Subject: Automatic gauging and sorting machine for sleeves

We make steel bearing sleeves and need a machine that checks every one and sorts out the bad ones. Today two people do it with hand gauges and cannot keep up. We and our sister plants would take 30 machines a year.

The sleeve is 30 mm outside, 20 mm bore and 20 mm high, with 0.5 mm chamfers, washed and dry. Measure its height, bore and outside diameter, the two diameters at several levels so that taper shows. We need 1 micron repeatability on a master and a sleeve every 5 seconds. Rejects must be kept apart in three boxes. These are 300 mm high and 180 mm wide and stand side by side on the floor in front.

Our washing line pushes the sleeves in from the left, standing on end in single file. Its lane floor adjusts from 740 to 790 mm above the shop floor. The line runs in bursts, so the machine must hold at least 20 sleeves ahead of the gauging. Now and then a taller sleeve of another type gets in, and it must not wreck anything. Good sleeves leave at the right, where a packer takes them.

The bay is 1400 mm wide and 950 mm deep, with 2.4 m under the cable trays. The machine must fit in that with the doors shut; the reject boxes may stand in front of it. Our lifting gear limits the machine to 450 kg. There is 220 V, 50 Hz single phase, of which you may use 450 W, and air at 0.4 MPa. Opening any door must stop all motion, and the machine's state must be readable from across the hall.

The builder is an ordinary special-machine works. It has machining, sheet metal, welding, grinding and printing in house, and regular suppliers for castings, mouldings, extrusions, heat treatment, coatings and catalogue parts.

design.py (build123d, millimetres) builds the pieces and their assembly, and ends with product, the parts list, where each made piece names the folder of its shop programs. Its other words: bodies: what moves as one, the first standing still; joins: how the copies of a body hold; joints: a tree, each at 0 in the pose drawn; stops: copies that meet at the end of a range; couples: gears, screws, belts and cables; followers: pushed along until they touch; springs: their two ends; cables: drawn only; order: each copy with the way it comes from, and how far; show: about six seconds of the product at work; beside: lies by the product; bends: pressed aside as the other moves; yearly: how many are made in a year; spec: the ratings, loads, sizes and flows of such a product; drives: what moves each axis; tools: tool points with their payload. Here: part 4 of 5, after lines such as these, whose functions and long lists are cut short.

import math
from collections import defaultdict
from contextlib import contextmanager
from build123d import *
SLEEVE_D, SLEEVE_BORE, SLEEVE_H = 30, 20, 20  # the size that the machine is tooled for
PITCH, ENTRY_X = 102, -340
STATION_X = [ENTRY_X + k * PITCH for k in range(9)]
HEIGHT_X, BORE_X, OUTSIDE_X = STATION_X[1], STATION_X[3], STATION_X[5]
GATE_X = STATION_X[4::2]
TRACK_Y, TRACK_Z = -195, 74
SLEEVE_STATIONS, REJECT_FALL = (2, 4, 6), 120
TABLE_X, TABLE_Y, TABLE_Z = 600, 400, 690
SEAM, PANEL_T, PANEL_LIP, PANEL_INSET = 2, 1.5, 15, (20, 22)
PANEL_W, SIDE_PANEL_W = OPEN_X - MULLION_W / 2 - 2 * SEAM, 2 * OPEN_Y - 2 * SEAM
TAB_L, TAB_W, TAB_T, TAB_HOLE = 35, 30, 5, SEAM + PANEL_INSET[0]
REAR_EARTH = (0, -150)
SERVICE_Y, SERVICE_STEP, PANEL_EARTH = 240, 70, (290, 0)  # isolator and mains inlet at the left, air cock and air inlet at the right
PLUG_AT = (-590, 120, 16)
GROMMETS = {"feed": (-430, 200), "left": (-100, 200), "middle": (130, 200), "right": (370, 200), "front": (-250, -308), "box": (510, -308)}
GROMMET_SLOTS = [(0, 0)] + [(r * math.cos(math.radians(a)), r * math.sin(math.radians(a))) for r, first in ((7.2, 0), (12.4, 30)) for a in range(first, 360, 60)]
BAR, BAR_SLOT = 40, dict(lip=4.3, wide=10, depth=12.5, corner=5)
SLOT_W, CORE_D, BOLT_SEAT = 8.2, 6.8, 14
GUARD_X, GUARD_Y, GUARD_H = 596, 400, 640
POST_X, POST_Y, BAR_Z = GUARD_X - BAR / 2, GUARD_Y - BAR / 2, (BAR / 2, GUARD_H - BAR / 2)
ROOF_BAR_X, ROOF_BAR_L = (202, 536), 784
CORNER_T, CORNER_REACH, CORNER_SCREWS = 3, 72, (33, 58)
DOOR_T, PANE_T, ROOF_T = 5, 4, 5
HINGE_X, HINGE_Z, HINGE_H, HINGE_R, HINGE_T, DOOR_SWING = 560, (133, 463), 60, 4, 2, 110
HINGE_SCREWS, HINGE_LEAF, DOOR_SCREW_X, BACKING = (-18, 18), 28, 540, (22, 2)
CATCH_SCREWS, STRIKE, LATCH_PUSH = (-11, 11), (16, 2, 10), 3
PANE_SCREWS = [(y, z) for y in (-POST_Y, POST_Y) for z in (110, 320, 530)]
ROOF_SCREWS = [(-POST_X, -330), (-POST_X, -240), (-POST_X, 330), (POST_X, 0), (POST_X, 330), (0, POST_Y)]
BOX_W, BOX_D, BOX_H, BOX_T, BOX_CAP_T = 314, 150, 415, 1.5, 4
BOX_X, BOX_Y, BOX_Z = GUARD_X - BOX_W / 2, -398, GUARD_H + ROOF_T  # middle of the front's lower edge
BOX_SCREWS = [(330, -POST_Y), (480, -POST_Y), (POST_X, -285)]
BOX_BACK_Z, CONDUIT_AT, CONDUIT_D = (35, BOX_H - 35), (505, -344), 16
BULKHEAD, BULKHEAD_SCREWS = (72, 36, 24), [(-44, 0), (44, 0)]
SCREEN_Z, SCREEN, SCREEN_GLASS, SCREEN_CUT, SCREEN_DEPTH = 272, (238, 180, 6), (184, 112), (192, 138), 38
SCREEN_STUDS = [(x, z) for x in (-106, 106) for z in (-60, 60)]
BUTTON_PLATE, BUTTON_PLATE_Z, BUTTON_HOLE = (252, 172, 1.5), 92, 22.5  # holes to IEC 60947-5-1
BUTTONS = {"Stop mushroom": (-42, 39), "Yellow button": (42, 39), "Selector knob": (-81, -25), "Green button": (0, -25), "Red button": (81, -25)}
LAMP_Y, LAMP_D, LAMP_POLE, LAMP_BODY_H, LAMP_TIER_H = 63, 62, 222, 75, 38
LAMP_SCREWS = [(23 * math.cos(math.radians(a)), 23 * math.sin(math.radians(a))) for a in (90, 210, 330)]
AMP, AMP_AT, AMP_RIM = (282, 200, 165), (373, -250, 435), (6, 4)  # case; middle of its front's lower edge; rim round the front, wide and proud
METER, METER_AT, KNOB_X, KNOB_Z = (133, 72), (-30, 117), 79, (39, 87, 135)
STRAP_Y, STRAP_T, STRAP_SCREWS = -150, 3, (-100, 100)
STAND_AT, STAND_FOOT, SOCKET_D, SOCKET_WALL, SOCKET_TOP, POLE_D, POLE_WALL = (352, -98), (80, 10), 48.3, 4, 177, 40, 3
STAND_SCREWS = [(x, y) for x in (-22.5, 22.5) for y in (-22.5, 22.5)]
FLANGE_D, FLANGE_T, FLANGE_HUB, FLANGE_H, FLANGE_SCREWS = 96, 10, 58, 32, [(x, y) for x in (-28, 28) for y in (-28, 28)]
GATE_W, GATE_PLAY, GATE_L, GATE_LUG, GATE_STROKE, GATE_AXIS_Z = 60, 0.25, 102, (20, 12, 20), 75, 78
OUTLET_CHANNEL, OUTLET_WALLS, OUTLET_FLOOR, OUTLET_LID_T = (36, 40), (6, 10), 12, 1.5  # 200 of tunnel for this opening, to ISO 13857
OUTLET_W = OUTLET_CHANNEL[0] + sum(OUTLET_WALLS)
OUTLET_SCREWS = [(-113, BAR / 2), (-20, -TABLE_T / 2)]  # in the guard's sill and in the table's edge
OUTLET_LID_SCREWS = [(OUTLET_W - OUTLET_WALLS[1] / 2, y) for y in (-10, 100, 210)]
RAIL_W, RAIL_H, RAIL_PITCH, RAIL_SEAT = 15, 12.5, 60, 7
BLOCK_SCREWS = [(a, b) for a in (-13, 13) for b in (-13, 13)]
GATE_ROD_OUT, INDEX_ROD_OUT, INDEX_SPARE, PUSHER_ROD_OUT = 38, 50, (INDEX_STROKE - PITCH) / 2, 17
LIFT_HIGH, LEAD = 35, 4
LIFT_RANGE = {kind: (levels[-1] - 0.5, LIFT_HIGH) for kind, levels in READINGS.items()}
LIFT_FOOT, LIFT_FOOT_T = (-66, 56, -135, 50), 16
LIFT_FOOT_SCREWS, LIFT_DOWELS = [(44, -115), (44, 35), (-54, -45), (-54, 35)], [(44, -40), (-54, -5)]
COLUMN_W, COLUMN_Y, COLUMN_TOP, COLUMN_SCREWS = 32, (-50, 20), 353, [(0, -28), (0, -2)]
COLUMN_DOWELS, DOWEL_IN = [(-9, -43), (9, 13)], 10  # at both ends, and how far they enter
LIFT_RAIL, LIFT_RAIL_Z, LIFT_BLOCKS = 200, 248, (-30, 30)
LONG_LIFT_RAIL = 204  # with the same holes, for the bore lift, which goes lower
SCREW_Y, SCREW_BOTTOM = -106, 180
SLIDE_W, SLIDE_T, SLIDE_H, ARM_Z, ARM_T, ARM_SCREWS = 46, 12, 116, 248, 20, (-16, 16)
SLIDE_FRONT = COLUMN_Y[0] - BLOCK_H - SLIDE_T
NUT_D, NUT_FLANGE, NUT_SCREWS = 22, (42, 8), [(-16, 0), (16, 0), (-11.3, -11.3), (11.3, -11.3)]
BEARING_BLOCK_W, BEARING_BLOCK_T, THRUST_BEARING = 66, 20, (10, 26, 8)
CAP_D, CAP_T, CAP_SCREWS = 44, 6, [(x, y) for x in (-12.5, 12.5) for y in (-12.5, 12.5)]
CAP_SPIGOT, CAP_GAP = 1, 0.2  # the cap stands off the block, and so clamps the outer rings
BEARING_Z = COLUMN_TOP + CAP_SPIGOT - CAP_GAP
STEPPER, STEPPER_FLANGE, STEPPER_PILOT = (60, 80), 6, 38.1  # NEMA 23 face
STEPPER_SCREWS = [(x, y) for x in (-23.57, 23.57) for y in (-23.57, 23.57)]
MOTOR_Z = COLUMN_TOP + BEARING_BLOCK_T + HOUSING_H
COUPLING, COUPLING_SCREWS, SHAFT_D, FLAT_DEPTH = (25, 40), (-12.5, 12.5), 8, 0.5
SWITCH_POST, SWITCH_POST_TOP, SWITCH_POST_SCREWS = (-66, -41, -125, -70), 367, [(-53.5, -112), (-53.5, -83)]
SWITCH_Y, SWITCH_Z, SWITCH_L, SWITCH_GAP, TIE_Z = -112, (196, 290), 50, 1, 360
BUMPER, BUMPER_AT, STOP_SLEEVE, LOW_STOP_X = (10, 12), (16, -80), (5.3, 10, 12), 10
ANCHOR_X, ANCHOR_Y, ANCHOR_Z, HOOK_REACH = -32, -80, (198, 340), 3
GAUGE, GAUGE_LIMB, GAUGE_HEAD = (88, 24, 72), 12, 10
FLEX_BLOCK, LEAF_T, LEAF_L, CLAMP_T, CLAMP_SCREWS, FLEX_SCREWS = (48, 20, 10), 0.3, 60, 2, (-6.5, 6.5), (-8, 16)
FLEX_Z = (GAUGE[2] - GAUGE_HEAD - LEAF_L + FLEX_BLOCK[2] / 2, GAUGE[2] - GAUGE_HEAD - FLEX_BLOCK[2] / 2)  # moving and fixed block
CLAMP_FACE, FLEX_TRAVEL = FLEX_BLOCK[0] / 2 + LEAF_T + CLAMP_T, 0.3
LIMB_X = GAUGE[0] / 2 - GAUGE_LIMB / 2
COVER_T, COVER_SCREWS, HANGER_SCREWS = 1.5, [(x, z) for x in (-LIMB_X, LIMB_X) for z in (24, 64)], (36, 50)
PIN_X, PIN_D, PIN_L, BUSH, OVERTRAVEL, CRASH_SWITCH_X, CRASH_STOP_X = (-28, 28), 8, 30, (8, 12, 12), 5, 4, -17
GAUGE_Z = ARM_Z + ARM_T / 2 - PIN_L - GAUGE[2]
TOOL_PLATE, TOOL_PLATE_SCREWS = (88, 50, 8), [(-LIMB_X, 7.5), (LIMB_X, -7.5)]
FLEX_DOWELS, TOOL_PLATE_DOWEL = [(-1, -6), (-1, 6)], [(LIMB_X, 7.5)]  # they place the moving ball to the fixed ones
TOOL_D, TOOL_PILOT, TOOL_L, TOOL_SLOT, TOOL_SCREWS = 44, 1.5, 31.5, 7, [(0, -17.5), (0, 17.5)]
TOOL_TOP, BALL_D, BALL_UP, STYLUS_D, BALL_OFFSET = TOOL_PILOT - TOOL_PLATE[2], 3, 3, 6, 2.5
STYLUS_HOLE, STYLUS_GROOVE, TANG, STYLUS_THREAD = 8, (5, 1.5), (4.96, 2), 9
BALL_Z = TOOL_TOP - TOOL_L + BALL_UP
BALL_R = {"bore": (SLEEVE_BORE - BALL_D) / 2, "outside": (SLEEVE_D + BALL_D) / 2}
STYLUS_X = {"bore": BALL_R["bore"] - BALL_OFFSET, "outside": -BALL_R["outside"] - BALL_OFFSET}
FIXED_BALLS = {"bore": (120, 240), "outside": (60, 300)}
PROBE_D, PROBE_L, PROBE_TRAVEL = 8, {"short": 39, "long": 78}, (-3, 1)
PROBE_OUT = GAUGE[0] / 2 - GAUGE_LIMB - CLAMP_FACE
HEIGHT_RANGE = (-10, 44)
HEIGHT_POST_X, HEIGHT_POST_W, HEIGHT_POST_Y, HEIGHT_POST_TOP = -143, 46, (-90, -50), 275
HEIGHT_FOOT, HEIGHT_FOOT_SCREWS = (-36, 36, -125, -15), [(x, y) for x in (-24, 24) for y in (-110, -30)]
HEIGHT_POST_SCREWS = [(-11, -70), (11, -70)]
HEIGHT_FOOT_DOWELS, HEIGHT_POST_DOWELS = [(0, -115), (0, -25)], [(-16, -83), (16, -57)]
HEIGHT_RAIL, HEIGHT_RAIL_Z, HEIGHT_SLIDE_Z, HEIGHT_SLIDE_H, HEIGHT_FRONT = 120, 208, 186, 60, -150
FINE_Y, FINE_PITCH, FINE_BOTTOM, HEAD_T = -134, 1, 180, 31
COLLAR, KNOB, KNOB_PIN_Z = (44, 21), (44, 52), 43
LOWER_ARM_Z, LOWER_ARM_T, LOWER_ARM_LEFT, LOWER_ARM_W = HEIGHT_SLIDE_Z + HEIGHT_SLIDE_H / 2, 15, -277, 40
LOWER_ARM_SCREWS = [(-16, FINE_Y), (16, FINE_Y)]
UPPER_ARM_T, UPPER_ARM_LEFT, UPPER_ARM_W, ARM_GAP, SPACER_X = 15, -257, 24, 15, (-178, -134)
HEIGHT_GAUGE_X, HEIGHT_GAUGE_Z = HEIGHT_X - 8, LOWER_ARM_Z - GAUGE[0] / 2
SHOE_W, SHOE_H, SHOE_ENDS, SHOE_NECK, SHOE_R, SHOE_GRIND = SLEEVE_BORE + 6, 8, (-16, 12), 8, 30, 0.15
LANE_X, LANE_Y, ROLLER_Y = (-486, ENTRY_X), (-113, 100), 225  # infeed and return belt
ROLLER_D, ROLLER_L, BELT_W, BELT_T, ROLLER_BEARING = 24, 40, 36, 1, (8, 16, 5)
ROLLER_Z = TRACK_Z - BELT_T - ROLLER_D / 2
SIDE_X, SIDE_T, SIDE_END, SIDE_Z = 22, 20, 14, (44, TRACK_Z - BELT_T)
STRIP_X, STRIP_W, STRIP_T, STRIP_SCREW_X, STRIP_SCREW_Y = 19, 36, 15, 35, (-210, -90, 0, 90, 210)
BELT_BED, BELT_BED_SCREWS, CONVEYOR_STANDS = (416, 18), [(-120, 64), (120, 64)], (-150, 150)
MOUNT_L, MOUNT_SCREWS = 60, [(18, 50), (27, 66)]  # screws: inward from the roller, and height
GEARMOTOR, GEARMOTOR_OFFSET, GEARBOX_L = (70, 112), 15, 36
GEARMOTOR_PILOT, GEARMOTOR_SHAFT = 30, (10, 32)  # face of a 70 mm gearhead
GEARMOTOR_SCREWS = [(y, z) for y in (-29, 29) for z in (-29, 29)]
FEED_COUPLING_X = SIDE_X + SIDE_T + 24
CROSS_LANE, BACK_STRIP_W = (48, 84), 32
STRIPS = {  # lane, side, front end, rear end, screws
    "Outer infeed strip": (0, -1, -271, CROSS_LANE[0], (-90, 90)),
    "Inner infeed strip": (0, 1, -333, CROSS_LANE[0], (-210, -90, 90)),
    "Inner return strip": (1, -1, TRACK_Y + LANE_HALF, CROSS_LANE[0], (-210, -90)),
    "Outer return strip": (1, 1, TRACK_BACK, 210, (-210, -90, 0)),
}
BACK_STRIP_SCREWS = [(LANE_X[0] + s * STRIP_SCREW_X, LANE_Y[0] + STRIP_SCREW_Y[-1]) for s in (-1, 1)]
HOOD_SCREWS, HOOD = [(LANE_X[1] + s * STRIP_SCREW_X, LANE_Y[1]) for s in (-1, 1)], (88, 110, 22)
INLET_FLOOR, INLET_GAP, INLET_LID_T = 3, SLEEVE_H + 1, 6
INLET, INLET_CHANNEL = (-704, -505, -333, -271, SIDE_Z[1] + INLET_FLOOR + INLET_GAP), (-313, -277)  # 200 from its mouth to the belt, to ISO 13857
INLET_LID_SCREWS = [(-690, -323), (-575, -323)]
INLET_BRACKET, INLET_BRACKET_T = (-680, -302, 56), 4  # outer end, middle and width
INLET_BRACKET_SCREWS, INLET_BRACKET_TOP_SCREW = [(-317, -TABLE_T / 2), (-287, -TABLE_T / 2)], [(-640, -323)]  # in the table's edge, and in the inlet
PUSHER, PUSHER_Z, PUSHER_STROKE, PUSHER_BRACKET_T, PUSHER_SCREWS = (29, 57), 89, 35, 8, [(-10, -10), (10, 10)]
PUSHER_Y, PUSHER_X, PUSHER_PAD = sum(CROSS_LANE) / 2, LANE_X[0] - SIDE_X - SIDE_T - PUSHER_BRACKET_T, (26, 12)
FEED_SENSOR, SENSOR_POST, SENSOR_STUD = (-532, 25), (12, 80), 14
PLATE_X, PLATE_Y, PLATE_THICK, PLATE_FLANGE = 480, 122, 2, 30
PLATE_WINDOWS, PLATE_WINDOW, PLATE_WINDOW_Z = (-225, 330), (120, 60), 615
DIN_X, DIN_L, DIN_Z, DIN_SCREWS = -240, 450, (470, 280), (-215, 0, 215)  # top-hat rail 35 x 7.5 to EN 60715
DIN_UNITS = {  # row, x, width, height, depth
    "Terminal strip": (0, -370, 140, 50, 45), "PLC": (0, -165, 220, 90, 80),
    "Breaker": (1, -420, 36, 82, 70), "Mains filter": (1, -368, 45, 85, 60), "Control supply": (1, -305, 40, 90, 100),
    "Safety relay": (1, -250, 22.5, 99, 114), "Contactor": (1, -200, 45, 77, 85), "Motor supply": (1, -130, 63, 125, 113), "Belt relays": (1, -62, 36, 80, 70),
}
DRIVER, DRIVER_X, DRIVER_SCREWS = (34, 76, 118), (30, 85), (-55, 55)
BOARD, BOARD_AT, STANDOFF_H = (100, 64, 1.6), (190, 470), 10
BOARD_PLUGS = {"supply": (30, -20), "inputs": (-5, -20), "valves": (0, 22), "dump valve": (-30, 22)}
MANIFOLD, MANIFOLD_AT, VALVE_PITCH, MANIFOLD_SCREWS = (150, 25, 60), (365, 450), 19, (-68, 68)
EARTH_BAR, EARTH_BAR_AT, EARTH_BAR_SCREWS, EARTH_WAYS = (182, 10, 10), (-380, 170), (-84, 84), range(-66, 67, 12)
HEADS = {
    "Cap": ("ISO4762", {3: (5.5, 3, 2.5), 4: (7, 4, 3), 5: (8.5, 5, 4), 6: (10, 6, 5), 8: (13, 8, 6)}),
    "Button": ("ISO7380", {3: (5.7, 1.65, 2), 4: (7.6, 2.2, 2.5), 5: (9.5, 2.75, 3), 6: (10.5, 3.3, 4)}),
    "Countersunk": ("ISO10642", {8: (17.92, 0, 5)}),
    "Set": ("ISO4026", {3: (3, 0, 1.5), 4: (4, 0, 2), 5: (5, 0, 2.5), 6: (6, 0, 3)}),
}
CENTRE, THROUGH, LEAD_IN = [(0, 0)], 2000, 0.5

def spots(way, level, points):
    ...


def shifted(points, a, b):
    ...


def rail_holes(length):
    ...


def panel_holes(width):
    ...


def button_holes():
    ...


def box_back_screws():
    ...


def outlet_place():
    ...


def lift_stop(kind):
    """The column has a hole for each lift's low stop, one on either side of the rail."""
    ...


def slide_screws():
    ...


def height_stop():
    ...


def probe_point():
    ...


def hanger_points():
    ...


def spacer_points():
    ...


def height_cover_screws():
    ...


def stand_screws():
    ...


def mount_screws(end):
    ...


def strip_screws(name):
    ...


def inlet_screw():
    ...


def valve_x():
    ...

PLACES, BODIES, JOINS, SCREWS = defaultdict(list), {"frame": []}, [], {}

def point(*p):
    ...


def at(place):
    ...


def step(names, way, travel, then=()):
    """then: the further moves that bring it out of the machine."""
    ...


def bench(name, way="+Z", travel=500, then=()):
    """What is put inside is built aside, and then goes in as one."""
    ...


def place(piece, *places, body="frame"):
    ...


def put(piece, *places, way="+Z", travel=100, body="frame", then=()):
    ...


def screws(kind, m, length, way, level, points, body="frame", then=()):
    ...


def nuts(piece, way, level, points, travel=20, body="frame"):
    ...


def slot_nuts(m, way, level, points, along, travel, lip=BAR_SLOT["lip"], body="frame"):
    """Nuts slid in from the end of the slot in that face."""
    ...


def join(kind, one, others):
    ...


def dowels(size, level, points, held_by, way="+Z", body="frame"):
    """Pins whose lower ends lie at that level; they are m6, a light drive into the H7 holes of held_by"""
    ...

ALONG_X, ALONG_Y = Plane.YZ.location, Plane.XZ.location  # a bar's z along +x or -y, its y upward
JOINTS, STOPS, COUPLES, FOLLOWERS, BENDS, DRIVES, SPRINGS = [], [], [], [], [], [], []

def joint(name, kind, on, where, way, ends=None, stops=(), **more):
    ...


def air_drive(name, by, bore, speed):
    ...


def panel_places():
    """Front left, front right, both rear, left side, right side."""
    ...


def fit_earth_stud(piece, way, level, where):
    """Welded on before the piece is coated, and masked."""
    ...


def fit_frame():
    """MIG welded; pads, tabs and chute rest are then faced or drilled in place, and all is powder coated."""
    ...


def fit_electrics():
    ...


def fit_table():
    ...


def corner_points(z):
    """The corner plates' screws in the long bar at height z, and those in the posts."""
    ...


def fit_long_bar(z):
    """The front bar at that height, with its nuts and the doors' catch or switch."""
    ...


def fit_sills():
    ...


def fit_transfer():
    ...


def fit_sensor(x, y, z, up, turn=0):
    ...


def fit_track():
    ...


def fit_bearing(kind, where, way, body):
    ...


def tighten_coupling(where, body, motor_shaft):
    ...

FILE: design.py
def fit_conveyor(name, x, y, end):
    """end: -1 if the driven roller is at the front, 1 if at the back."""
    tail, outer, (_, _, width) = name + " tail", SIDE_X + SIDE_T, ROLLER_BEARING
    ends = ((name, end * ROLLER_Y), (tail, -end * ROLLER_Y))
    with at(Pos(x, y, 0)):
        put("Conveyor stand", *[Pos(0, s, 0) for s in CONVEYOR_STANDS])
        with bench("conveyor", travel=150):
            put("Conveyor side", Pos(SIDE_X, 0, 0))
            put("Belt bed", Location(), way="-X")
            screws("Cap", 5, 25, "+X", outer - 6, BELT_BED_SCREWS)
            rollers = []
            for piece, (body, s) in zip(("Head roller", "Tail roller"), ends):
                with bench("roller", "-X", 120), at(Pos(0, s, ROLLER_Z) * ALONG_X):
                    rollers.append(put(piece, Location(), body=body))
                    rings = [fit_bearing("Roller bearing", Pos(0, 0, z), way, body) for z, way in ((SIDE_X, "+Z"), (-SIDE_X - width, "-Z"))]
                    join("press", rollers[-1], rings)  # the journals are ground k5, and drawn at the bearing's bore
            belt = put("Belt", Pos(0, 0, ROLLER_Z), way="-X", travel=60)  # elastic: it tensions itself, and the crowns track it
            put("Conveyor side", Rot(0, 0, 180) * Pos(SIDE_X, 0, 0), way="-X", travel=40)
            screws("Cap", 5, 25, "-X", 6 - outer, BELT_BED_SCREWS)
            with at(Pos(0, end * ROLLER_Y, ROLLER_Z)):
                coupling = Pos(FEED_COUPLING_X, 0, 0) * ALONG_X * Rot(0, 0, 90)
                put("Belt coupling", coupling, way="+X", travel=60, body=name)
                put("Motor mount", Pos(outer, 0, 0), way="+X")
                screws("Cap", 5, 65, "+X", outer + MOUNT_L - 6, shifted(mount_screws(end), -end * ROLLER_Y, -ROLLER_Z))
                face = Pos(outer + MOUNT_L, 0, 0) * ALONG_X
                motor = place("Gearmotor", face) + place("Gearmotor shaft", face, body=name)
                step(motor, "+X", 50)
                screws("Cap", 5, 45, "+X", outer + MOUNT_L + GEARBOX_L, shifted(GEARMOTOR_SCREWS, 0, GEARMOTOR_OFFSET))
                tighten_coupling(coupling, name, GEARMOTOR_SHAFT[0])
            if end < 0:
                fit_pusher(x, y)
        screws("Cap", 5, 80, "+Z", SIDE_Z[1] - 6, stand_screws())
        for body, s in ends:
            joint(body, "hinge", "frame", (0, s, ROLLER_Z), (end, 0, 0))
    COUPLES.append({"follows": tail, "drive": name, "between": rollers[::-1], "belt": belt})
    DRIVES.append({"joint": name, "by": motor, "rated": 1.8, "peak": 2.4, "speed": 375})  # 15 W, 1250 rpm, 20:1


def fit_pusher(x, y):
    """A stroke sets the fifth sleeve of the cross lane on the return belt, 1 mm short of its far strip; the infeed belt waits meanwhile."""
    with at(Pos(PUSHER_X - x, PUSHER_Y - y, 0)):
        with bench("pusher", "-X", 80):
            put("Pusher bracket", Location())
            with at(Pos(0, 0, PUSHER_Z) * ALONG_X):
                cylinder = place("Pusher cylinder", Location()) + place("Pusher rod", Location(), body="cross pusher")
                step(cylinder, "-Z", 30)
                screws("Cap", 4, 16, "+Z", PUSHER_BRACKET_T, PUSHER_SCREWS)
                put("Pusher pad", Pos(0, 0, PUSHER_ROD_OUT), travel=20, body="cross pusher")
                screws("Cap", 4, 16, "+Z", PUSHER_ROD_OUT + PUSHER_PAD[1] - 5, CENTRE, "cross pusher")
        screws("Cap", 5, 16, "-X", 0, shifted(mount_screws(1), y - PUSHER_Y, 0))
        joint("cross pusher", "slide", "frame", (0, 0, PUSHER_Z), "+X", (0, PUSHER_STROKE), 2 * [cylinder])
    air_drive("cross pusher", cylinder, 16, 200)


def fit_feeder():
    fit_conveyor("infeed belt", LANE_X[0], LANE_Y[0], -1)
    fit_conveyor("return belt", LANE_X[1], LANE_Y[1], 1)
    level, top = Pos(0, 0, SIDE_Z[1]), SIDE_Z[1] + STRIP_T
    put("Dead plate", Pos(LANE_X[1], 0, SIDE_Z[1]))
    for name in ("Bridge", "Back strip", "Inlet", *STRIPS):
        put(name, level)
    put("Hood", Pos(LANE_X[1], CROSS_LANE[1], top))
    screws("Cap", 5, 25, "+Z", top, [p for name in STRIPS for p in strip_screws(name) if p not in HOOD_SCREWS] + BACK_STRIP_SCREWS)
    screws("Cap", 5, 40, "+Z", top + HOOD[2] - 7, HOOD_SCREWS)
    put("Inlet lid", Pos(0, 0, INLET[4]))
    screws("Cap", 5, 40, "+Z", INLET[4] + INLET_LID_T, inlet_screw())
    screws("Button", 4, 16, "+Z", INLET[4] + INLET_LID_T, INLET_LID_SCREWS)
    fit_sensor(*FEED_SENSOR, top, 16, 90)

def fit_flexure(frame, base, name, stylus_x=None):
    """Two blocks and two leaves; returns the stylus, the moving clamp and a screw on the probe's side, and the outward stop."""
    with bench("flexure", "-Z", 80):
        moving, stylus = put("Flexure block", Pos(0, 0, FLEX_Z[0]), body=name), None
        if stylus_x is not None:
            stylus = put("Stylus", Pos(stylus_x, 0, BALL_Z), way="-Z", travel=20, body=name)
            screws("Cap", 3, 16, "+Z", FLEX_Z[0] + FLEX_BLOCK[2] / 2, [(stylus_x, 0)], name)
            join("glue", stylus, put("Contact ball", Pos(stylus_x + BALL_OFFSET, 0, BALL_Z), way="+X", travel=6, body=name))
        put("Flexure block", Pos(0, 0, FLEX_Z[1]), travel=20, body=base)
        ends = {}
        for way, s in (("-X", -1), ("+X", 1)):
            leaf = put("Leaf", Pos(s * (FLEX_BLOCK[0] + LEAF_T) / 2, 0, sum(FLEX_Z) / 2), way=way, travel=20, body=base)
            for body, z in zip((name, base), FLEX_Z):
                clamp = put("Leaf clamp", Pos(s * (CLAMP_FACE - CLAMP_T / 2), 0, z), way=way, travel=20, body=body)
                ends[way, body] = clamp, screws("Cap", 3, 8, way, s * CLAMP_FACE, [(y, z) for y in CLAMP_SCREWS], body)[0]
            BENDS.extend([[leaf, moving], [leaf, ends[way, name][0]]])
    dowels("4x12", GAUGE[2] - GAUGE_HEAD - 6, FLEX_DOWELS, frame, body=base)
    screws("Cap", 4, 16, "+Z", GAUGE[2], [(x, 0) for x in FLEX_SCREWS], base)
    stop = screws("Set", 4, 20, "+X", CLAMP_FACE + FLEX_TRAVEL + 20, [(0, FLEX_Z[0])], base)
    nuts("Thin nut M4", "+X", GAUGE[0] / 2, [(0, FLEX_Z[0])], body=base)
    return stylus, ends["-X", name], (ends["+X", name][0], stop)


def fit_probe(size, base, name, clamp, back, stops):
    """The contact can give way by back; metal stops it there, before the probe bottoms."""
    where, plunger = spots("+X", GAUGE_LIMB - GAUGE[0] / 2, [(0, FLEX_Z[0])]), name.replace("contact", "probe")
    probe = place(f"{size.capitalize()} probe", *where, body=base) + place(f"{size.capitalize()} probe plunger", *where, body=plunger)
    step(probe, "-X", PROBE_L[size] + 10)
    joint(name, "slide", base, (0, 0, FLEX_Z[0]), "+X", (-back, FLEX_TRAVEL), stops, holds_by="load")  # a parallel flexure: only its leaves guide it
    joint(plunger, "slide", base, (0, 0, FLEX_Z[0]), "+X", PROBE_TRAVEL, 2 * [probe])
    FOLLOWERS.append({"joint": plunger, "between": [probe[1], clamp], "toward": 1})  # by the probe's own spring


def fit_gauge(kind):
    """Returns the frame."""
    base, name = f"{kind} overtravel", f"{kind} contact"
    frame = put("Gauge frame", Location(), body=base)
    stylus, (clamp, _), stop = fit_flexure(frame, base, name, STYLUS_X[kind])
    dowels("4x12", -6, TOOL_PLATE_DOWEL, frame, "-Z", base)
    plate = put("Tool plate", Location(), way="-Z", travel=50, body=base)
    screws("Cap", 3, 10, "-Z", 3.5 - TOOL_PLATE[2], TOOL_PLATE_SCREWS, base)
    tool = put("Bore plug" if kind == "bore" else "Outside ring", Pos(0, 0, TOOL_TOP), way="-Z", travel=50, body=base)
    screws("Cap", 4, 12, "+Z", 0, TOOL_SCREWS, base)
    for angle in FIXED_BALLS[kind]:
        with at(Rot(0, 0, angle)):
            join("glue", tool, put("Contact ball", Pos(BALL_R[kind], 0, BALL_Z), way="+X" if kind == "bore" else "-X", travel=12, body=base))
    room, wall = (TOOL_SLOT, tool) if kind == "bore" else (STYLUS_HOLE, plate)
    fit_probe("short", base, name, clamp, (room - STYLUS_D) / 2, [(stylus, wall), stop])
    put("Probe screw", *spots("-Y", 0.01 - PROBE_D / 2 - 8, [(-LIMB_X, FLEX_Z[0])]), way="-Y", travel=14, body=base)
    for way, s in (("-Y", -1), ("+Y", 1)):
        put("Gauge cover", Pos(0, s * (GAUGE[1] + COVER_T) / 2, 0), travel=80, body=base)
        screws("Button", 3, 6, way, s * (GAUGE[1] / 2 + COVER_T), COVER_SCREWS, base)
    return frame


def fit_upright_rail(piece, length, face, z, blocks, stop_at, body):
    upright = Pos(0, face, 0) * ALONG_Y
    put(piece, Pos(0, 0, z) * upright, way="-Y", travel=30)
    screws("Cap", 4, 16, "-Y", face - RAIL_SEAT, [(0, z + dz) for dz in rail_holes(length)])
    stop = put("Stop sleeve", *spots("-Y", face, [stop_at]), way="-Y", travel=20)
    screws("Cap", 5, 20, "-Y", face - STOP_SLEEVE[2], [stop_at])
    names = place("Rail block", *[Pos(0, 0, dz) * upright for dz in blocks], body=body)
    step(names, "+Z", length)
    return names[0], stop


def fit_lift(kind, x, turn):
    name, rotor, over = f"{kind} lift", f"{kind} screw", f"{kind} overtravel"
    arm_top, block_top = ARM_Z + ARM_T / 2, COLUMN_TOP + BEARING_BLOCK_T
    rail = ("Long lift rail", LONG_LIFT_RAIL) if kind == "bore" else ("Lift rail", LIFT_RAIL)
    station, axis = Pos(0, TRACK_Y, 0) * Rot(0, 0, turn), Pos(0, SCREW_Y, 0)
    with at(Pos(x, 0, 0)):
        with bench("lift", travel=300):
            column = put("Lift column", Location())
            dowels("6x20", LIFT_FOOT_T - DOWEL_IN, COLUMN_DOWELS, column, "-Z")
            put("Lift foot", Location(), way="-Z", travel=30)
            screws("Cap", 8, 20, "-Z", 9, COLUMN_SCREWS)
            dowels("6x20", COLUMN_TOP - DOWEL_IN, COLUMN_DOWELS, column)
            low_stop = fit_upright_rail(*rail, COLUMN_Y[0], LIFT_RAIL_Z, [ARM_Z + z for z in LIFT_BLOCKS], lift_stop(kind), name)
            with bench("lift arm", "-Y", 100):
                slide = put("Lift slide", Pos(0, SLIDE_FRONT, ARM_Z), body=name)
                arm = put(f"{kind.capitalize()} arm", Pos(0, TRACK_Y, ARM_Z), way="-Y", body=name)
                screws("Cap", 5, 16, "+Y", SLIDE_FRONT + SLIDE_T - 5.5, [(s, ARM_Z) for s in ARM_SCREWS], name)
                put("Spring anchor", *spots("-X", -SLIDE_W / 2, [(ANCHOR_Y, ANCHOR_Z[0])]), way="-X", travel=15, body=name)
                with at(station):
                    bushes = put("Bush", *spots("+Z", arm_top - BUSH[2], [(s, 0) for s in PIN_X]), travel=20, body=name)
                    crash_stop = screws("Cap", 5, 10, "-Z", ARM_Z - ARM_T / 2, [(CRASH_STOP_X, 0)], name)
                join("press", arm, bushes)  # sold r7, for an H7 seat
            screws("Cap", 4, 12, "-Y", SLIDE_FRONT + 5, shifted(slide_screws(), 0, ARM_Z), name)
            with at(axis):
                screw_set = place("Ball screw", Pos(0, 0, BEARING_Z), body=rotor) + place("Ball nut", Pos(0, 0, arm_top), body=name)
                step(screw_set, "+Z", 200)
                screws("Cap", 4, 16, "+Z", arm_top + NUT_FLANGE[1], NUT_SCREWS, name)
                with bench("bearing block", travel=80):
                    put("Bearing block", Pos(0, 0, COLUMN_TOP))
                    for k in (1, 0):  # a matched pair, clamped by cap and nut
                        fit_bearing("Thrust bearing", Pos(0, 0, BEARING_Z + k * THRUST_BEARING[2]), "-Z", rotor)
                    put("Bearing cap", Pos(0, 0, COLUMN_TOP - CAP_GAP), way="-Z", travel=20)
                    screws("Button", 4, 12, "-Z", COLUMN_TOP - CAP_GAP - CAP_T, CAP_SCREWS)
                    high_stop = (slide, put("Bumper", *spots("-Z", COLUMN_TOP, shifted([BUMPER_AT], 0, -SCREW_Y)), way="-Z", travel=20))
                screws("Cap", 8, 35, "+Z", block_top, shifted(COLUMN_SCREWS, 0, -SCREW_Y))
                put("Bearing nut", Pos(0, 0, BEARING_Z + 2 * THRUST_BEARING[2]), travel=60, body=rotor)
                put("Coupling", Pos(0, 0, MOTOR_Z - 25), travel=60, body=rotor)
                put("Coupling housing", Pos(0, 0, block_top))
                motor = place("Stepper", Pos(0, 0, MOTOR_Z)) + place("Stepper rotor", Pos(0, 0, MOTOR_Z), body=rotor)
                step(motor, "+Z", 50)
                screws("Cap", 5, 90, "+Z", MOTOR_Z + STEPPER_FLANGE, STEPPER_SCREWS)
                tighten_coupling(Pos(0, 0, MOTOR_Z - 25), rotor, SHAFT_D)
            left, right = SWITCH_POST[:2]
            with bench("switch post", "-X", 60):
                post = put("Switch post", Location())
                join("glue", post, put("Cable clip", *spots("+Y", SWITCH_POST[3], [((left + right) / 2, z) for z in (100, 350)]), way="+Y", travel=20))
                put("Spring anchor", *spots("+X", right, [(ANCHOR_Y, ANCHOR_Z[1])]), way="+X", travel=15)
            screws("Cap", 6, 20, "-Z", 9, SWITCH_POST_SCREWS)
            put("Tie spacer", *spots("+X", right, [(SCREW_Y, TIE_Z)]), way="-Y", travel=50)
            screws("Cap", 5, 45, "-X", left, [(SCREW_Y, TIE_Z)])
            switches = [(SWITCH_Y, z) for z in SWITCH_Z]
            put("Proximity switch", *spots("+X", -SLIDE_W / 2 - SWITCH_GAP, switches), way="-X", travel=50)
            nuts("Thin nut M8x1", "-X", left, switches)
            ends = [point(ANCHOR_X, ANCHOR_Y, z) for z in (ANCHOR_Z[0] - HOOK_REACH, ANCHOR_Z[1] + HOOK_REACH)]
            spring = put("Balance spring", Pos(ANCHOR_X, ANCHOR_Y, ANCHOR_Z[0] - HOOK_REACH) * Rot(0, 0, 90), way="+Y", travel=150)
            SPRINGS.append({"copy": spring, "from": [name, ends[0]], "to": ["frame", ends[1]]})
            joint(name, "slide", "frame", (0, COLUMN_Y[0] - RAIL_H, ARM_Z), "+Z", LIFT_RANGE[kind], [low_stop, high_stop])
            joint(rotor, "hinge", "frame", (0, SCREW_Y, COLUMN_TOP), "+Z")
            with at(station):
                joint(over, "slide", name, (0, 0, ARM_Z), "+Z", (0, OVERTRAVEL))
                seat_z = GAUGE_Z + GAUGE[2]
                with bench("gauge", "-Z", 60), at(Pos(0, 0, GAUGE_Z)):
                    frame = fit_gauge(kind)
                    springs = put("Overtravel spring", *[Pos(s, 0, GAUGE[2]) for s in PIN_X], travel=30, body=over)
                for spring, s in zip(springs, PIN_X):
                    SPRINGS.append({"copy": spring, "from": [over, point(s, 0, seat_z)], "to": [name, point(s, 0, arm_top - BUSH[2])]})
                pins = put("Guide pin", *[Pos(s, 0, arm_top) for s in PIN_X], travel=50, body=over)
                put("Crash switch", *spots("-Z", seat_z + OVERTRAVEL + 0.5, [(CRASH_SWITCH_X, 0)]), travel=40, body=name)  # trips with 3.5 left to stop in
                nuts("Thin nut M8x1", "+Z", arm_top, [(CRASH_SWITCH_X, 0)], 35, name)
                STOPS.extend({"joint": over, "at": end, "between": pair} for end, pair in ((0, [pins[0], bushes[0]]), (OVERTRAVEL, [frame, crash_stop])))
        screws("Cap", 8, 35, "+Z", LIFT_FOOT_T, LIFT_FOOT_SCREWS)
    COUPLES.append({"follows": rotor, "drive": name, "ratio": -360 / LEAD, "between": screw_set, "unit": True})
    DRIVES.append({"joint": name, "by": motor, "rated": 560, "peak": 1700, "speed": 100})  # 0.4 N m at 1500 rpm and 1.2 N m holding, on a 4 mm lead


def fit_height_station():
    name, knob, contact = "height slide", "height knob", "height contact"
    arm_top, head_top = LOWER_ARM_Z + LOWER_ARM_T, HEIGHT_POST_TOP + HEAD_T
    with at(Pos(HEIGHT_POST_X, 0, 0)):
        with bench("height post", travel=200):
            dowels("6x20", LIFT_FOOT_T - DOWEL_IN, HEIGHT_POST_DOWELS, put("Height post", Location()), "-Z")
            put("Height foot", Location(), way="-Z", travel=30)
            screws("Cap", 8, 20, "-Z", 9, HEIGHT_POST_SCREWS)
        screws("Cap", 8, 35, "+Z", LIFT_FOOT_T, HEIGHT_FOOT_SCREWS)
        low_stop = fit_upright_rail("Height rail", HEIGHT_RAIL, HEIGHT_POST_Y[0], HEIGHT_RAIL_Z, [HEIGHT_SLIDE_Z], height_stop(), name)
        slide = put("Height slide", Pos(0, 0, HEIGHT_SLIDE_Z), way="-Y", travel=40, body=name)
        screws("Cap", 4, 30, "-Y", HEIGHT_FRONT + 11, shifted(BLOCK_SCREWS, 0, HEIGHT_SLIDE_Z), name)
        joint(name, "slide", "frame", (0, HEIGHT_POST_Y[0] - RAIL_H, HEIGHT_SLIDE_Z), "+Z", HEIGHT_RANGE, [low_stop, ("Lower arm-1", "Height head-1")])
        with bench("height gauge", travel=200):
            gauge = Pos(HEIGHT_GAUGE_X - HEIGHT_POST_X, TRACK_Y, HEIGHT_GAUGE_Z) * Rot(0, 90, 0)
            with at(gauge):
                frame = put("Gauge frame", Location(), body=name)
                _, (clamp, clamp_screw), stop = fit_flexure(frame, name, contact)
            put("Height shoe", Pos(HEIGHT_X - HEIGHT_POST_X, TRACK_Y, TRACK_Z + SLEEVE_H), way="-X", travel=50, body=contact)
            screws("Cap", 4, 16, "-X", HEIGHT_X - HEIGHT_POST_X + SHOE_ENDS[0], [(TRACK_Y, HEIGHT_GAUGE_Z - x) for x in FLEX_SCREWS], contact)
            put("Height cover", Pos(-HEIGHT_POST_X, TRACK_Y - GAUGE[1] / 2, 0), way="-Y", travel=20, body=name)
            screws("Button", 3, 6, "-Y", TRACK_Y - GAUGE[1] / 2 - COVER_T, shifted(height_cover_screws(), -HEIGHT_POST_X, 0), name)
            put("Lower arm", Pos(0, 0, LOWER_ARM_Z), body=name)
            screws("Cap", 5, 25, "+Z", arm_top, hanger_points(), name)
            put("Arm spacer", *spots("+Z", arm_top, spacer_points()), travel=20, body=name)
            put("Upper arm", Pos(0, 0, arm_top + ARM_GAP), body=name)
            screws("Cap", 5, 35, "+Z", arm_top + ARM_GAP + UPPER_ARM_T - 6, spacer_points(), name)
            with at(gauge):
                fit_probe("long", name, contact, clamp, PROBE_OUT - HEADS["Cap"][1][3][1], [(clamp_screw, frame), stop])
            put("Probe screw", *spots("-Y", TRACK_Y + 0.01 - PROBE_D / 2 - 8, [(probe_point()[0][0], arm_top + ARM_GAP + UPPER_ARM_T / 2)]), way="-Y", travel=14, body=name)
        screws("Cap", 4, 16, "+Z", arm_top - 6, LOWER_ARM_SCREWS, name)
        fine = put("Fine screw", Pos(0, FINE_Y, HEIGHT_POST_TOP), travel=70, body=knob)
        put("E-clip", Pos(0, FINE_Y, HEIGHT_POST_TOP - 0.78), way="-Y", travel=20, body=knob)
        with bench("height head", travel=120):
            head = put("Height head", Pos(0, 0, HEIGHT_POST_TOP))
            join("press", head, put("Bush", Pos(0, FINE_Y, HEIGHT_POST_TOP), way="-Z", travel=20))
            join("press", head, put("Bush", Pos(0, FINE_Y, head_top - BUSH[2]), travel=20))
        screws("Cap", 8, 35, "+Z", head_top - 9, HEIGHT_POST_SCREWS)
        with at(Pos(0, FINE_Y, head_top + 0.05)):
            put("Thrust collar", Location(), body=knob)
            screws("Set", 5, 16, "+Y", 3.98 + 16, [(0, COLLAR[1] / 2)], knob)
        with at(Pos(0, FINE_Y, head_top + COLLAR[1])):
            grip = put("Height knob", Pos(0, 0, 0.05), body=knob)
            join("press", put("Dowel 3x50", *spots("-X", KNOB[0] / 4, [(0, KNOB_PIN_Z)]), way="-X", travel=60, body=knob), [grip, fine])
        lock = put("Thumb screw", *spots("-X", -3.98 - 25, [(FINE_Y, HEIGHT_POST_TOP + HEAD_T / 2)]), way="-X", travel=30)
        joint(knob, "hinge", "frame", (0, FINE_Y, head_top), "-Z", [360 * end / FINE_PITCH for end in HEIGHT_RANGE], holds_by=[lock, fine])
    COUPLES.append({"follows": name, "drive": knob, "ratio": FINE_PITCH / 360, "between": [slide, fine]})


def fit_amplifier():
    with at(Pos(*STAND_AT, 0)):
        with bench("stand foot", travel=100):
            foot = put("Stand foot", Location())
            join("weld", put("Stand socket", Pos(0, 0, STAND_FOOT[1])), foot)
        screws("Cap", 6, 20, "+Z", STAND_FOOT[1], STAND_SCREWS)
        put("Stand pole", Pos(0, 0, STAND_FOOT[1]), travel=200)
        screws("Set", 4, 6, "+Y", POLE_D / 2 + 6, [(0, SOCKET_TOP - 20), (0, SOCKET_TOP - 90)])
    with bench("amplifier", travel=100):
        with at(Pos(*AMP_AT)):
            parts = place("Amplifier", Location()) + place("Amplifier dial", Pos(METER_AT[0], 0, METER_AT[1]))
            parts += place("Amplifier knob", *spots("-Y", 0, [(KNOB_X, z) for z in KNOB_Z])) + place("Zero screw", *spots("-Y", 0, [(METER_AT[0], 44)]))
            step(parts, "+Z", 100)
        put("Stand flange", Pos(*STAND_AT, AMP_AT[2]), way="-Z", travel=40)
        screws("Cap", 5, 16, "-Z", AMP_AT[2] - FLANGE_T, shifted(FLANGE_SCREWS, *STAND_AT))
    screws("Set", 6, 8, "+Y", STAND_AT[1] + POLE_D / 2 + 8, [(STAND_AT[0], AMP_AT[2] - FLANGE_T - 10)])


def fit_guard():
    for way, s in (("-X", -1), ("+X", 1)):
        with bench("guard side", way, 100):
            put("Side bar", *[Pos(s * POST_X, 0, z) * ALONG_Y for z in BAR_Z])
            slot_nuts(5, "+Z", GUARD_H, [p for p in ROOF_SCREWS + BOX_SCREWS if p[0] == s * POST_X], "+Y", 2 * GUARD_Y)
            if s > 0:
                slot_nuts(5, way, GUARD_X, OUTLET_SCREWS[:1], "-Y", GUARD_Y)
            for face, turn, y in (("-Y", 180, -GUARD_Y), ("+Y", 0, GUARD_Y)):
                put("Guard post", Pos(s * POST_X, math.copysign(POST_Y, y), GUARD_H / 2) * Rot(0, 0, turn), way=face)
                corners = [[p for p in corner_points(z)[1] if p[0] == s * POST_X] for z in BAR_Z]
                slot_nuts(6, face, y, corners[0], "-Z", 150)
                slot_nuts(5, face, y, [(s * POST_X, z + dz) for z in HINGE_Z for dz in HINGE_SCREWS], "+Z", GUARD_H)
                slot_nuts(6, face, y, corners[1], "+Z", 150)
                screws("Cap", 8, 45, face, y - math.copysign(BOLT_SEAT, y), [(s * POST_X, z) for z in BAR_Z])
            slot_nuts(5, way, s * GUARD_X, PANE_SCREWS, "+Z", GUARD_H)
    with bench("guard top", travel=300):
        put("Roof bar", *[Pos(x, 0, GUARD_H - 1.5 * BAR) * ALONG_Y for x in ROOF_BAR_X])
        slot_nuts(5, "+Z", GUARD_H - BAR, [(x, STRAP_Y) for x in ROOF_BAR_X], "-Y", GUARD_Y)
        for turn, along, y in ((0, "-Y", -POST_Y), (180, "+Y", POST_Y)):
            slot_nuts(6, "+Z", GUARD_H - BAR, [(x, y) for x in ROOF_BAR_X], along, 40)
            with bench("top bar", travel=60), at(Rot(0, 0, turn)):
                fit_long_bar(BAR_Z[1])
            slot_nuts(5, "+Z", GUARD_H, [p for p in ROOF_SCREWS + BOX_SCREWS if p[1] == y], "+X", GUARD_X)
            screws("Cap", 6, 35, "+Z", GUARD_H - BOLT_SEAT, [(x, y) for x in ROOF_BAR_X])
    for turn in (0, 180):
        with at(Rot(0, 0, turn)):
            corners = ((-POST_X, BAR_Z[0]), (POST_X, BAR_Z[0]), (POST_X, BAR_Z[1]), (-POST_X, BAR_Z[1]))
            put("Corner plate", *[Pos(x, -GUARD_Y, z) * ALONG_Y * Rot(0, 0, 90 * k) for k, (x, z) in enumerate(corners)], way="-Y", travel=20)
            screws("Button", 6, 12, "-Y", -GUARD_Y - CORNER_T, [p for z in BAR_Z for points in corner_points(z) for p in points])
    put("Amplifier strap", Pos(0, STRAP_Y, GUARD_H - BAR))
    screws("Button", 5, 12, "+Z", GUARD_H - BAR + STRAP_T, [(x, STRAP_Y) for x in ROOF_BAR_X + tuple(AMP_AT[0] + x for x in STRAP_SCREWS)])
    put("Roof", Pos(0, 0, GUARD_H))
    screws("Button", 5, 16, "+Z", BOX_Z, ROOF_SCREWS)
    for piece, way, s in (("Inlet pane", "-X", -1), ("Outlet pane", "+X", 1)):
        put(piece, Pos(s * (GUARD_X + PANE_T / 2), 0, 0), way=way, travel=120)
        screws("Button", 5, 12, way, s * (GUARD_X + PANE_T), PANE_SCREWS)
    put("Inlet bracket", Location(), way="-X", travel=120)
    screws("Button", 5, 16, "-X", -TABLE_X - INLET_BRACKET_T, INLET_BRACKET_SCREWS)
    screws("Button", 5, 12, "-Z", SIDE_Z[1] - INLET_BRACKET_T, INLET_BRACKET_TOP_SCREW)


def fit_outlet():
    with bench("outlet slide", "+X", 60), at(outlet_place()):
        put("Outlet slide", Location())
        put("Outlet lid", Pos(0, 0, OUTLET_CHANNEL[1]), travel=20)
        screws("Button", 4, 12, "+Z", OUTLET_CHANNEL[1] + OUTLET_LID_T, OUTLET_LID_SCREWS)
    screws("Cap", 5, 65, "+X", TABLE_X + OUTLET_W, OUTLET_SCREWS)


def fit_control_box():
    back = BOX_D - BOX_T
    with bench("control box", travel=100), at(Pos(BOX_X, BOX_Y, BOX_Z)):
        shell = put("Box shell", Location())
        join("weld", shell, put("Box bottom", Location(), way="-Z", travel=20))
        join("weld", shell, put("Box top", Pos(0, 0, BOX_H - BOX_CAP_T), travel=20))
        tabs = [Plane((x + math.copysign(TAB_HOLE, x), back - TAB_T, z), x_dir=(-x, 0, 0), z_dir=(0, 1, 0)).location for x, z in box_back_screws()]
        join("weld", shell, put("Tab", *tabs, way="+Y", travel=20))
    out_back = [(-60, 0, 80), (0, 200, 0)]
    screws("Button", 5, 20, "+Z", BOX_Z + BOX_CAP_T, BOX_SCREWS[1:], then=out_back)
    screws("Button", 5, 20, "+Z", BOX_Z + BOX_CAP_T, BOX_SCREWS[:1], then=[(0, 0, 80), out_back[1]])
    put("Bulkhead", Pos(*CONDUIT_AT, BOX_Z + BOX_CAP_T), travel=5, then=out_back)
    screws("Button", 4, 8, "+Z", BOX_Z + BOX_CAP_T + 3, shifted(BULKHEAD_SCREWS, *CONDUIT_AT), then=[(0, 0, 30), *out_back])
    with at(Pos(BOX_X, BOX_Y, BOX_Z)):
        step(place("Touchscreen", Pos(0, 0, SCREEN_Z)) + place("Screen glass", Pos(0, 2 - SCREEN[2], SCREEN_Z + 6)), "-Y", 60)
        nuts("Nut M4", "+Y", BOX_T, shifted(SCREEN_STUDS, 0, SCREEN_Z))
        put("Button plate", Pos(0, 0, BUTTON_PLATE_Z), way="-Y", travel=20)
        put("Button bezel", *spots("-Y", -BUTTON_PLATE[2], button_holes()), way="-Y", travel=20)
        for name, hole in zip(BUTTONS, button_holes()):
            put(name, *spots("-Y", -BUTTON_PLATE[2], [hole]), way="-Y", travel=30)
        put("Stop contact block", *spots("-Y", BOX_T, button_holes()[:1]), way="+Y", travel=20)
        put("Contact block", *spots("-Y", BOX_T, button_holes()[1:]), way="+Y", travel=20)
        join("press", "Box top-1", put("Snap bush", Pos(0, LAMP_Y, BOX_H - BOX_CAP_T), way="-Z", travel=60, then=[(0, 200, 0)]))
        with at(Pos(0, LAMP_Y, BOX_H)):
            parts = place("Lamp foot", Location()) + place("Lamp pole", Pos(0, 0, 4)) + place("Lamp base", Pos(0, 0, LAMP_POLE))
            for k, colour in enumerate(("Green", "Amber", "Red")):
                parts += place(f"{colour} lamp", Pos(0, 0, LAMP_POLE + LAMP_BODY_H + k * LAMP_TIER_H))
            step(parts, "+Z", 30)
            screws("Button", 4, 8, "+Z", 4, LAMP_SCREWS, then=[(0, 0, 40), (0, 200, 0)])
        put("Box back", Pos(0, BOX_D, 0), way="+Y", travel=30)
        screws("Button", 5, 8, "+Y", BOX_D, box_back_screws())


def fit_doors():
    for k, (side, turn) in enumerate((("front", 0), ("rear", 180))):
        for hand, s in (("left", -1), ("right", 1)):
            name = f"{side} {hand} door"
            with at(Rot(0, 0, turn) * Pos(0, -GUARD_Y, 0)):
                with bench("door", "-Y", 60):
                    door = put("Door", Pos(s, DOOR_T / 2, GUARD_H / 2) * Rot(0, 0, 90 - 90 * s), body=name)
                    strikes = [put(piece, Pos(s * (2 + STRIKE[0] / 2), DOOR_T, z), way="+Y", travel=20, body=name) for piece, z in (("Strike", BAR + 9), ("Switch magnet", GUARD_H - BAR - 9))]
                    join("glue", door, strikes)
                    for z in HINGE_Z:
                        pin = Pos(s * HINGE_X, -HINGE_R, z) * Rot(0, 90 - 90 * s, 0)
                        hinge = place("Hinge fixed", pin) + place("Hinge moving", pin, body=name)
                        step(hinge, "-Y", 20)
                    holes = [(s * DOOR_SCREW_X, z + dz) for z in HINGE_Z for dz in HINGE_SCREWS]
                    screws("Button", 4, 16, "-Y", -HINGE_T, holes, name)
                    put("Hinge backing", *[Pos(s * DOOR_SCREW_X, DOOR_T, z) for z in HINGE_Z], way="+Y", travel=20, body=name)
                    nuts("Lock nut M4", "+Y", DOOR_T + BACKING[1], holes, body=name)
                screws("Button", 5, 10, "-Y", -HINGE_T, [(s * POST_X, z) for _, z in holes])
                catch_pair = [strikes[0], f"Door catch-{k + 1}"]
                joint(name, "hinge", "frame", (s * HINGE_X, -HINGE_R, HINGE_Z[0]), (0, 0, s), (0, DOOR_SWING), [catch_pair, hinge], holds_by="hand")  # shut, the latch's magnet holds it


def fit_panels():
    pieces = ("Panel", "Chute panel", "Panel", "Panel", "Side panel", "Side panel")
    fittings = {4: ("Isolator", "Mains gland"), 5: ("Air cock", "Air inlet")}
    for k, (piece, where) in enumerate(zip(pieces, panel_places())):
        with at(where):
            if k in fittings:
                control, inlet = fittings[k]
                with bench("side panel", "-Y", 100):
                    panel = put(piece, Location())
                    put(f"{control} handle", *spots("-Y", 0, [(SERVICE_Y, SERVICE_STEP)]), way="-Y", travel=30)
                    put(control, *spots("-Y", PANEL_T, [(SERVICE_Y, SERVICE_STEP)]), way="+Y", travel=30)
                    put(inlet, *spots("-Y", 0, [(SERVICE_Y, -SERVICE_STEP)]), way="-Y", travel=30)
                    nuts("Thin nut M16x1.5", "+Y", PANEL_T, [(SERVICE_Y, -SERVICE_STEP)])
                    fit_earth_stud(panel, "+Y", PANEL_T, PANEL_EARTH)
            elif k in (2, 3):  # the covers of the switchgear
                with bench("rear panel", "-Y", 60):
                    fit_earth_stud(put(piece, Location()), "+Y", PANEL_T, REAR_EARTH)
            else:
                put(piece, Location(), way="-Y", travel=60)
            screws("Button", 5, 8, "-Y", 0, panel_holes(SIDE_PANEL_W if k in fittings else PANEL_W))


def fit_sleeves():
    for k in SLEEVE_STATIONS:
        name = f"sleeve at {k}"
        put("Sleeve", Pos(STATION_X[k], TRACK_Y, TRACK_Z), travel=30, body=name)
        joint(name, "slide", "frame", (STATION_X[k], TRACK_Y, TRACK_Z), "+X", (0, PITCH), lifts_off=True)
    put("Sleeve", Pos(GATE_X[2], TRACK_Y, TRACK_Z), travel=30, body="reject")
    joint("reject", "slide", "frame", (GATE_X[2], TRACK_Y, TRACK_Z), "-Z", (0, REJECT_FALL), loose=True, after={"gate 3": GATE_STROKE})


fit_frame()
fit_electrics()
fit_table()
with at(Pos(0, 0, TABLE_Z)):
    for fit in (fit_sills, fit_transfer, fit_track, fit_feeder, fit_height_station):
        fit()
    fit_lift("bore", BORE_X, 90)
    fit_lift("outside", OUTSIDE_X, 0)
    for fit in (fit_amplifier, fit_sleeves, fit_guard, fit_outlet, fit_control_box, fit_doors):
        fit()
fit_panels()
put("Mains plug", Pos(*PLUG_AT) * Rot(0, 0, -90), way="-X")


# ---------------------------------------------------------------- Cables and air tubes

CABLES, GREY_LEAD, BLACK_LEAD, EARTH_LEAD, AIR_TUBE = [], "#9a9fa3 plastic", "black rubber", "#8fae2a plastic", "black plastic"
LANE_BEHIND, LANE_LEVEL, LANE_STEP = 256, 642, 7  # the run under the table, behind the electrical panel
COIL_AT, COIL_R = (335, -128, 228), 72  # spare length of the probe leads
taken = defaultdict(int)


def next_of(what):
    taken[what] += 1
    return taken[what] - 1


def on(copy, *local):
    piece, number = copy.rsplit("-", 1)
    return (PLACES[piece][int(number) - 1] * Pos(*local)).position


def over(x, y, height):
    return Vector(x, y, TABLE_Z + height)


def bends(corners, radius, body="frame"):
    """Points and directions along the corners, each rounded as far as its legs allow."""
    corners = [Vector(c) for c in corners]
    legs = [b - a for a, b in zip(corners, corners[1:])]
    room = [leg.length / (1 if k in (0, len(legs) - 1) else 2) for k, leg in enumerate(legs)]
    marks = [(corners[0], legs[0])]
    for k, corner in enumerate(corners[1:-1]):
        cut = min(radius * math.tan(math.radians(legs[k].get_angle(legs[k + 1]) / 2)), room[k], room[k + 1])
        marks += [(corner - legs[k].normalized() * cut, legs[k]), (corner + legs[k + 1].normalized() * cut, legs[k + 1])]
    marks.append((corners[-1], legs[-1]))
    kept = [mark for mark, before in zip(marks, [None] + marks) if not before or (mark[0] - before[0]).length > 1]
    return [[body, [round(v, 2) for v in p], [round(v, 3) for v in way.normalized()]] for p, way in kept]


def cable(d, finish, corners, free=(), radius=None):
    """free: the points on a moving body, from which it hangs slack to the first corner."""
    CABLES.append({"d": d, "finish": finish, "through": list(free) + bends(corners, radius or 4 * d)})


def terminal(name, side):
    """The next free terminal on top (1) or below (-1)."""
    row, x, width, height, depth = DIN_UNITS[name]
    count = max(int(width // 12), 2)
    return Vector(x + (next_of((name, side)) % count + 0.5) * width / count - width / 2, PLATE_Y + 0.7 * depth, DIN_Z[row] + side * 0.4 * height)


def driver_terminal(k, z):
    return on(f"Stepper driver-{k}", -7, DRIVER[1] + 10, z)


def valve_port(k, port):
    return on("Valve manifold-1", valve_x()[k], MANIFOLD[1] + 39, (-8, 12)[port])


def board_terminal(plug):
    return on("Valve board-1", *BOARD_PLUGS[plug], BOARD[2])


def wire(a, b, d=3, finish=GREY_LEAD, level=None):
    """Between two terminals that face the back: straight across, or by a run at that level."""
    y = LANE_BEHIND + 4 * (next_of("wire") % 8)
    run = [(a.X, y, level), (b.X, y, level)] if level else []
    cable(d, finish, [a, (a.X, y, a.Z), *run, (b.X, y, b.Z), b])


def lead(d, finish, corners, grommet, end, free=()):
    """From a part on the table through a grommet, and along the lane to its terminal; without corners it arches straight into the grommet."""
    slot, lane = next_of(grommet), next_of("lane")
    (x, y), = shifted([GROMMET_SLOTS[slot]], *GROMMETS[grommet])
    back, level = LANE_BEHIND + LANE_STEP * (lane % 6), LANE_LEVEL - LANE_STEP * (lane // 6)
    if grommet == "front":
        level = PLATE_WINDOW_Z + 4 * slot
    along = [(x, back, level)] if abs(x - end.X) > 8 * d else []
    above = [*corners, (x, y, Vector(corners[-1]).Z)] if corners else [over(x, y, 50)]
    cable(d, finish, [*above, (x, y, level), *along, (end.X, back, level), (end.X, back, end.Z), end], free)

def wire_cabinet():
    gland, isolator = on("Mains gland-1", 0, 0, 0), on("Isolator-1", 0, 0, -60)
    outside, inside = gland.X - 70, isolator.X + 40
    cable(8, BLACK_LEAD, [PLUG_AT, (outside, *PLUG_AT[1:]), (outside, gland.Y, PLUG_AT[2]), (outside, gland.Y, gland.Z), gland, (inside, gland.Y, gland.Z), (inside, gland.Y, isolator.Z + 15), isolator + (0, 0, 15)])
    breaker = terminal("Breaker", -1)
    cable(5, BLACK_LEAD, [isolator - (0, 0, 10), (breaker.X, isolator.Y, isolator.Z - 10), (breaker.X, isolator.Y, breaker.Z - 5), breaker])
    frame, table, *rear, left, right = (on(f"Earth lug-{k}", 17, 0, 5) for k in range(1, 7))
    core, strip = isolator - (0, 12, 20), terminal("Terminal strip", -1)
    runs = [[core], [left], [table, table - (0, 0, 90)], [strip, strip + (0, 120, 0)], [frame], [right, right - (50, 0, 0), (right.X - 50, right.Y, 150), (-250, right.Y, 150), (-250, right.Y, 210)]]
    for k, name in enumerate(("Mains filter", "Control supply", "Motor supply", "Belt relays")):
        unit = terminal(name, -1)
        runs.append([unit, (unit.X, LANE_BEHIND - 14 + 4 * k, unit.Z)])
    runs += [[lug, lug - (0, 40 + 6 * k, 0)] for k, lug in enumerate(rear)]
    for x, run in zip(EARTH_WAYS, runs):
        way, last = on("Earth bar-1", x, 3, 0), Vector(run[-1])
        cable(3.5, EARTH_LEAD, [*run, (way.X, last.Y, last.Z), (way.X, last.Y, way.Z), way])
    for a, b, side in (("Breaker", "Mains filter", 1), ("Mains filter", "Control supply", -1), ("Mains filter", "Contactor", -1), ("Contactor", "Motor supply", 1), ("Contactor", "Belt relays", 1)):
        wire(terminal(a, side), terminal(b, side), 4, BLACK_LEAD)
    for a, b in (("Control supply", "Terminal strip"), ("Safety relay", "Terminal strip"), ("Belt relays", "PLC")):
        wire(terminal(a, 1), terminal(b, -1), level=395)
    wire(terminal("Terminal strip", -1), terminal("PLC", -1), 6)
    wire(terminal("Safety relay", -1), terminal("Contactor", -1))
    wire(terminal("Safety relay", -1), board_terminal("supply"), level=190)
    wire(terminal("PLC", -1), board_terminal("inputs"), 6, level=370)
    for k in (1, 2):
        wire(terminal("Motor supply", 1), driver_terminal(k, -34), 5, BLACK_LEAD, 380)
        wire(terminal("PLC", -1), driver_terminal(k, -14), level=400)
    wire(board_terminal("valves"), on("Valve manifold-1", valve_x()[0], MANIFOLD[1] + 27, -55), 6)
    wire(board_terminal("dump valve"), on("Air unit-1", -30, 42, 45))
    wire(terminal("PLC", -1), on("Air unit-1", -10, 48, 8), level=360)
    inlet, cock = on("Air inlet-1", 0, 0, -16), on("Air cock-1", 0, 0, -60)
    turn, unit, feed = cock.X - 34, on("Air unit-1", 62, 26, 0), on("Valve manifold-1", -MANIFOLD[0] / 2, 12, -15)
    cable(8, AIR_TUBE, [inlet, (turn, inlet.Y, inlet.Z), (turn, cock.Y, cock.Z - 12), cock - (0, 0, 12)])
    cable(8, AIR_TUBE, [cock + (0, 0, 12), (turn - 16, cock.Y, cock.Z + 12), (turn - 16, unit.Y, cock.Z + 12), (turn - 16, unit.Y, unit.Z), unit])
    cable(8, AIR_TUBE, [unit - (124, 0, 0), (feed.X - 34, unit.Y, unit.Z), (feed.X - 34, feed.Y, feed.Z), feed])


def wire_control_box():
    (x, y), (gx, gy), strip = CONDUIT_AT, GROMMETS["box"], on("Terminal strip-1", 40, DIN_UNITS["Terminal strip"][4], 0)
    window_x, back = PLATE_WINDOWS[1] + 40, LANE_BEHIND + 56
    cable(CONDUIT_D, GREY_LEAD, [
        over(x, y, BOX_Z + BOX_CAP_T), over(x, y, 520), over(545, y, 455), over(545, y, 190), over(gx, gy, 40), (gx, gy, PLATE_WINDOW_Z),
        (window_x, gy, PLATE_WINDOW_Z), (window_x, back, PLATE_WINDOW_Z), (strip.X, back, PLATE_WINDOW_Z), (strip.X, back, strip.Z), strip], radius=3.6 * CONDUIT_D)
    blocks = ["Stop contact block-1"] + [f"Contact block-{k}" for k in range(1, len(BUTTONS))]
    ends = [on(name, 0, 0, -45) for name in blocks] + [on("Touchscreen-1", -30, SCREEN_DEPTH, -50)]
    tops = [on("Bulkhead-1", 10 * k - 30, 14, BULKHEAD[2]) for k in range(len(ends) + 1)]
    for end, top in zip(sorted(ends, key=lambda e: e.X), tops[1:]):
        cable(3, GREY_LEAD, [end, (end.X, top.Y, end.Z), (top.X, top.Y, end.Z), top] if abs(end.X - top.X) > 24 else [end, (top.X, top.Y, end.Z), top])
    lamp = on("Lamp base-1", 0, 0, 10)
    cable(5, GREY_LEAD, [lamp, over(lamp.X, lamp.Y, BOX_Z + BOX_H - 40), over(tops[0].X, tops[0].Y, BOX_Z + BOX_H - 110), tops[0]])


def wire_lift(k, x, kind, grommet):
    motor = on(f"Stepper-{k}", -8, STEPPER[0] / 2 + 5, STEPPER[1] - 8)
    lead(6, GREY_LEAD, [motor, motor + (0, 24, 0), (x - 52, motor.Y + 24, motor.Z), over(x - 44, motor.Y + 24, 60), over(x - 44, 130, 60)], grommet, driver_terminal(k, 30))
    for n in (0, 1):
        tail, side = on(f"Proximity switch-{2 * k + n}", 0, 0, -SWITCH_L), x - 58 - 4 * n
        lead(3, BLACK_LEAD, [tail, tail - (10, 0, 0), tail + (-10, 40, 0), (side, -52, tail.Z - 30), over(side, -52, 40), over(side, 130, 40)], grommet, terminal("PLC", 1))
    crash, post = on(f"Crash switch-{k}", 0, 0, -SWITCH_L), x + sum(SWITCH_POST[:2]) / 2
    hanging = bends([crash, crash + (0, 0, 22), crash + (6, -22, 36)], 20, f"{kind} lift")
    lead(6, GREY_LEAD, [over(post, -100, 420), over(post, -62, 420), over(post, -62, 50), over(post, 130, 50)], grommet, terminal("PLC", 1), hanging)


def wire_probe(k, probe, length, body, hanging, corners):
    """Along the back of the table, twice round the coil, and up into the amplifier."""
    (x, y, z), r = COIL_AT, COIL_R - 5 * k
    ring = [(x + r, z - r), (x - r, z - r), (x - r, z + r), (x + r, z + r)]
    turns = ring[3::-1] * 2 + ring[3:] if k == 0 else ring * 2 + ring[:2]
    coil = [over(u, y - 0.7 * n, v) for n, (u, v) in enumerate(turns[:-1] if k == 0 else turns[1:])]
    socket = over(x + r if k == 0 else x - r, y - 8, AMP_AT[2])
    tail, lane = on(probe, 0, 0, -length - 15), 140 + 6 * k
    run = [*corners, over(corners[-1].X, lane, corners[-1].Z - TABLE_Z), over(corners[-1].X + 50, lane, 3), over(430 - 6 * k, lane, 3), over(430 - 6 * k, y, 3)]
    run += [over(x + r, y, 110)] if k == 0 else [over(430 - 6 * k, y, z - r)]
    loop = bends([run[-1] + (run[-2] - run[-1]).normalized() * 16, run[-1], *coil, socket], r)
    CABLES.append({"d": 4, "finish": BLACK_LEAD, "through": bends([tail, *[tail + v for v in hanging]], 20, body) + bends([*run[:-1], loop[0][1]], 30)[:-1] + loop})
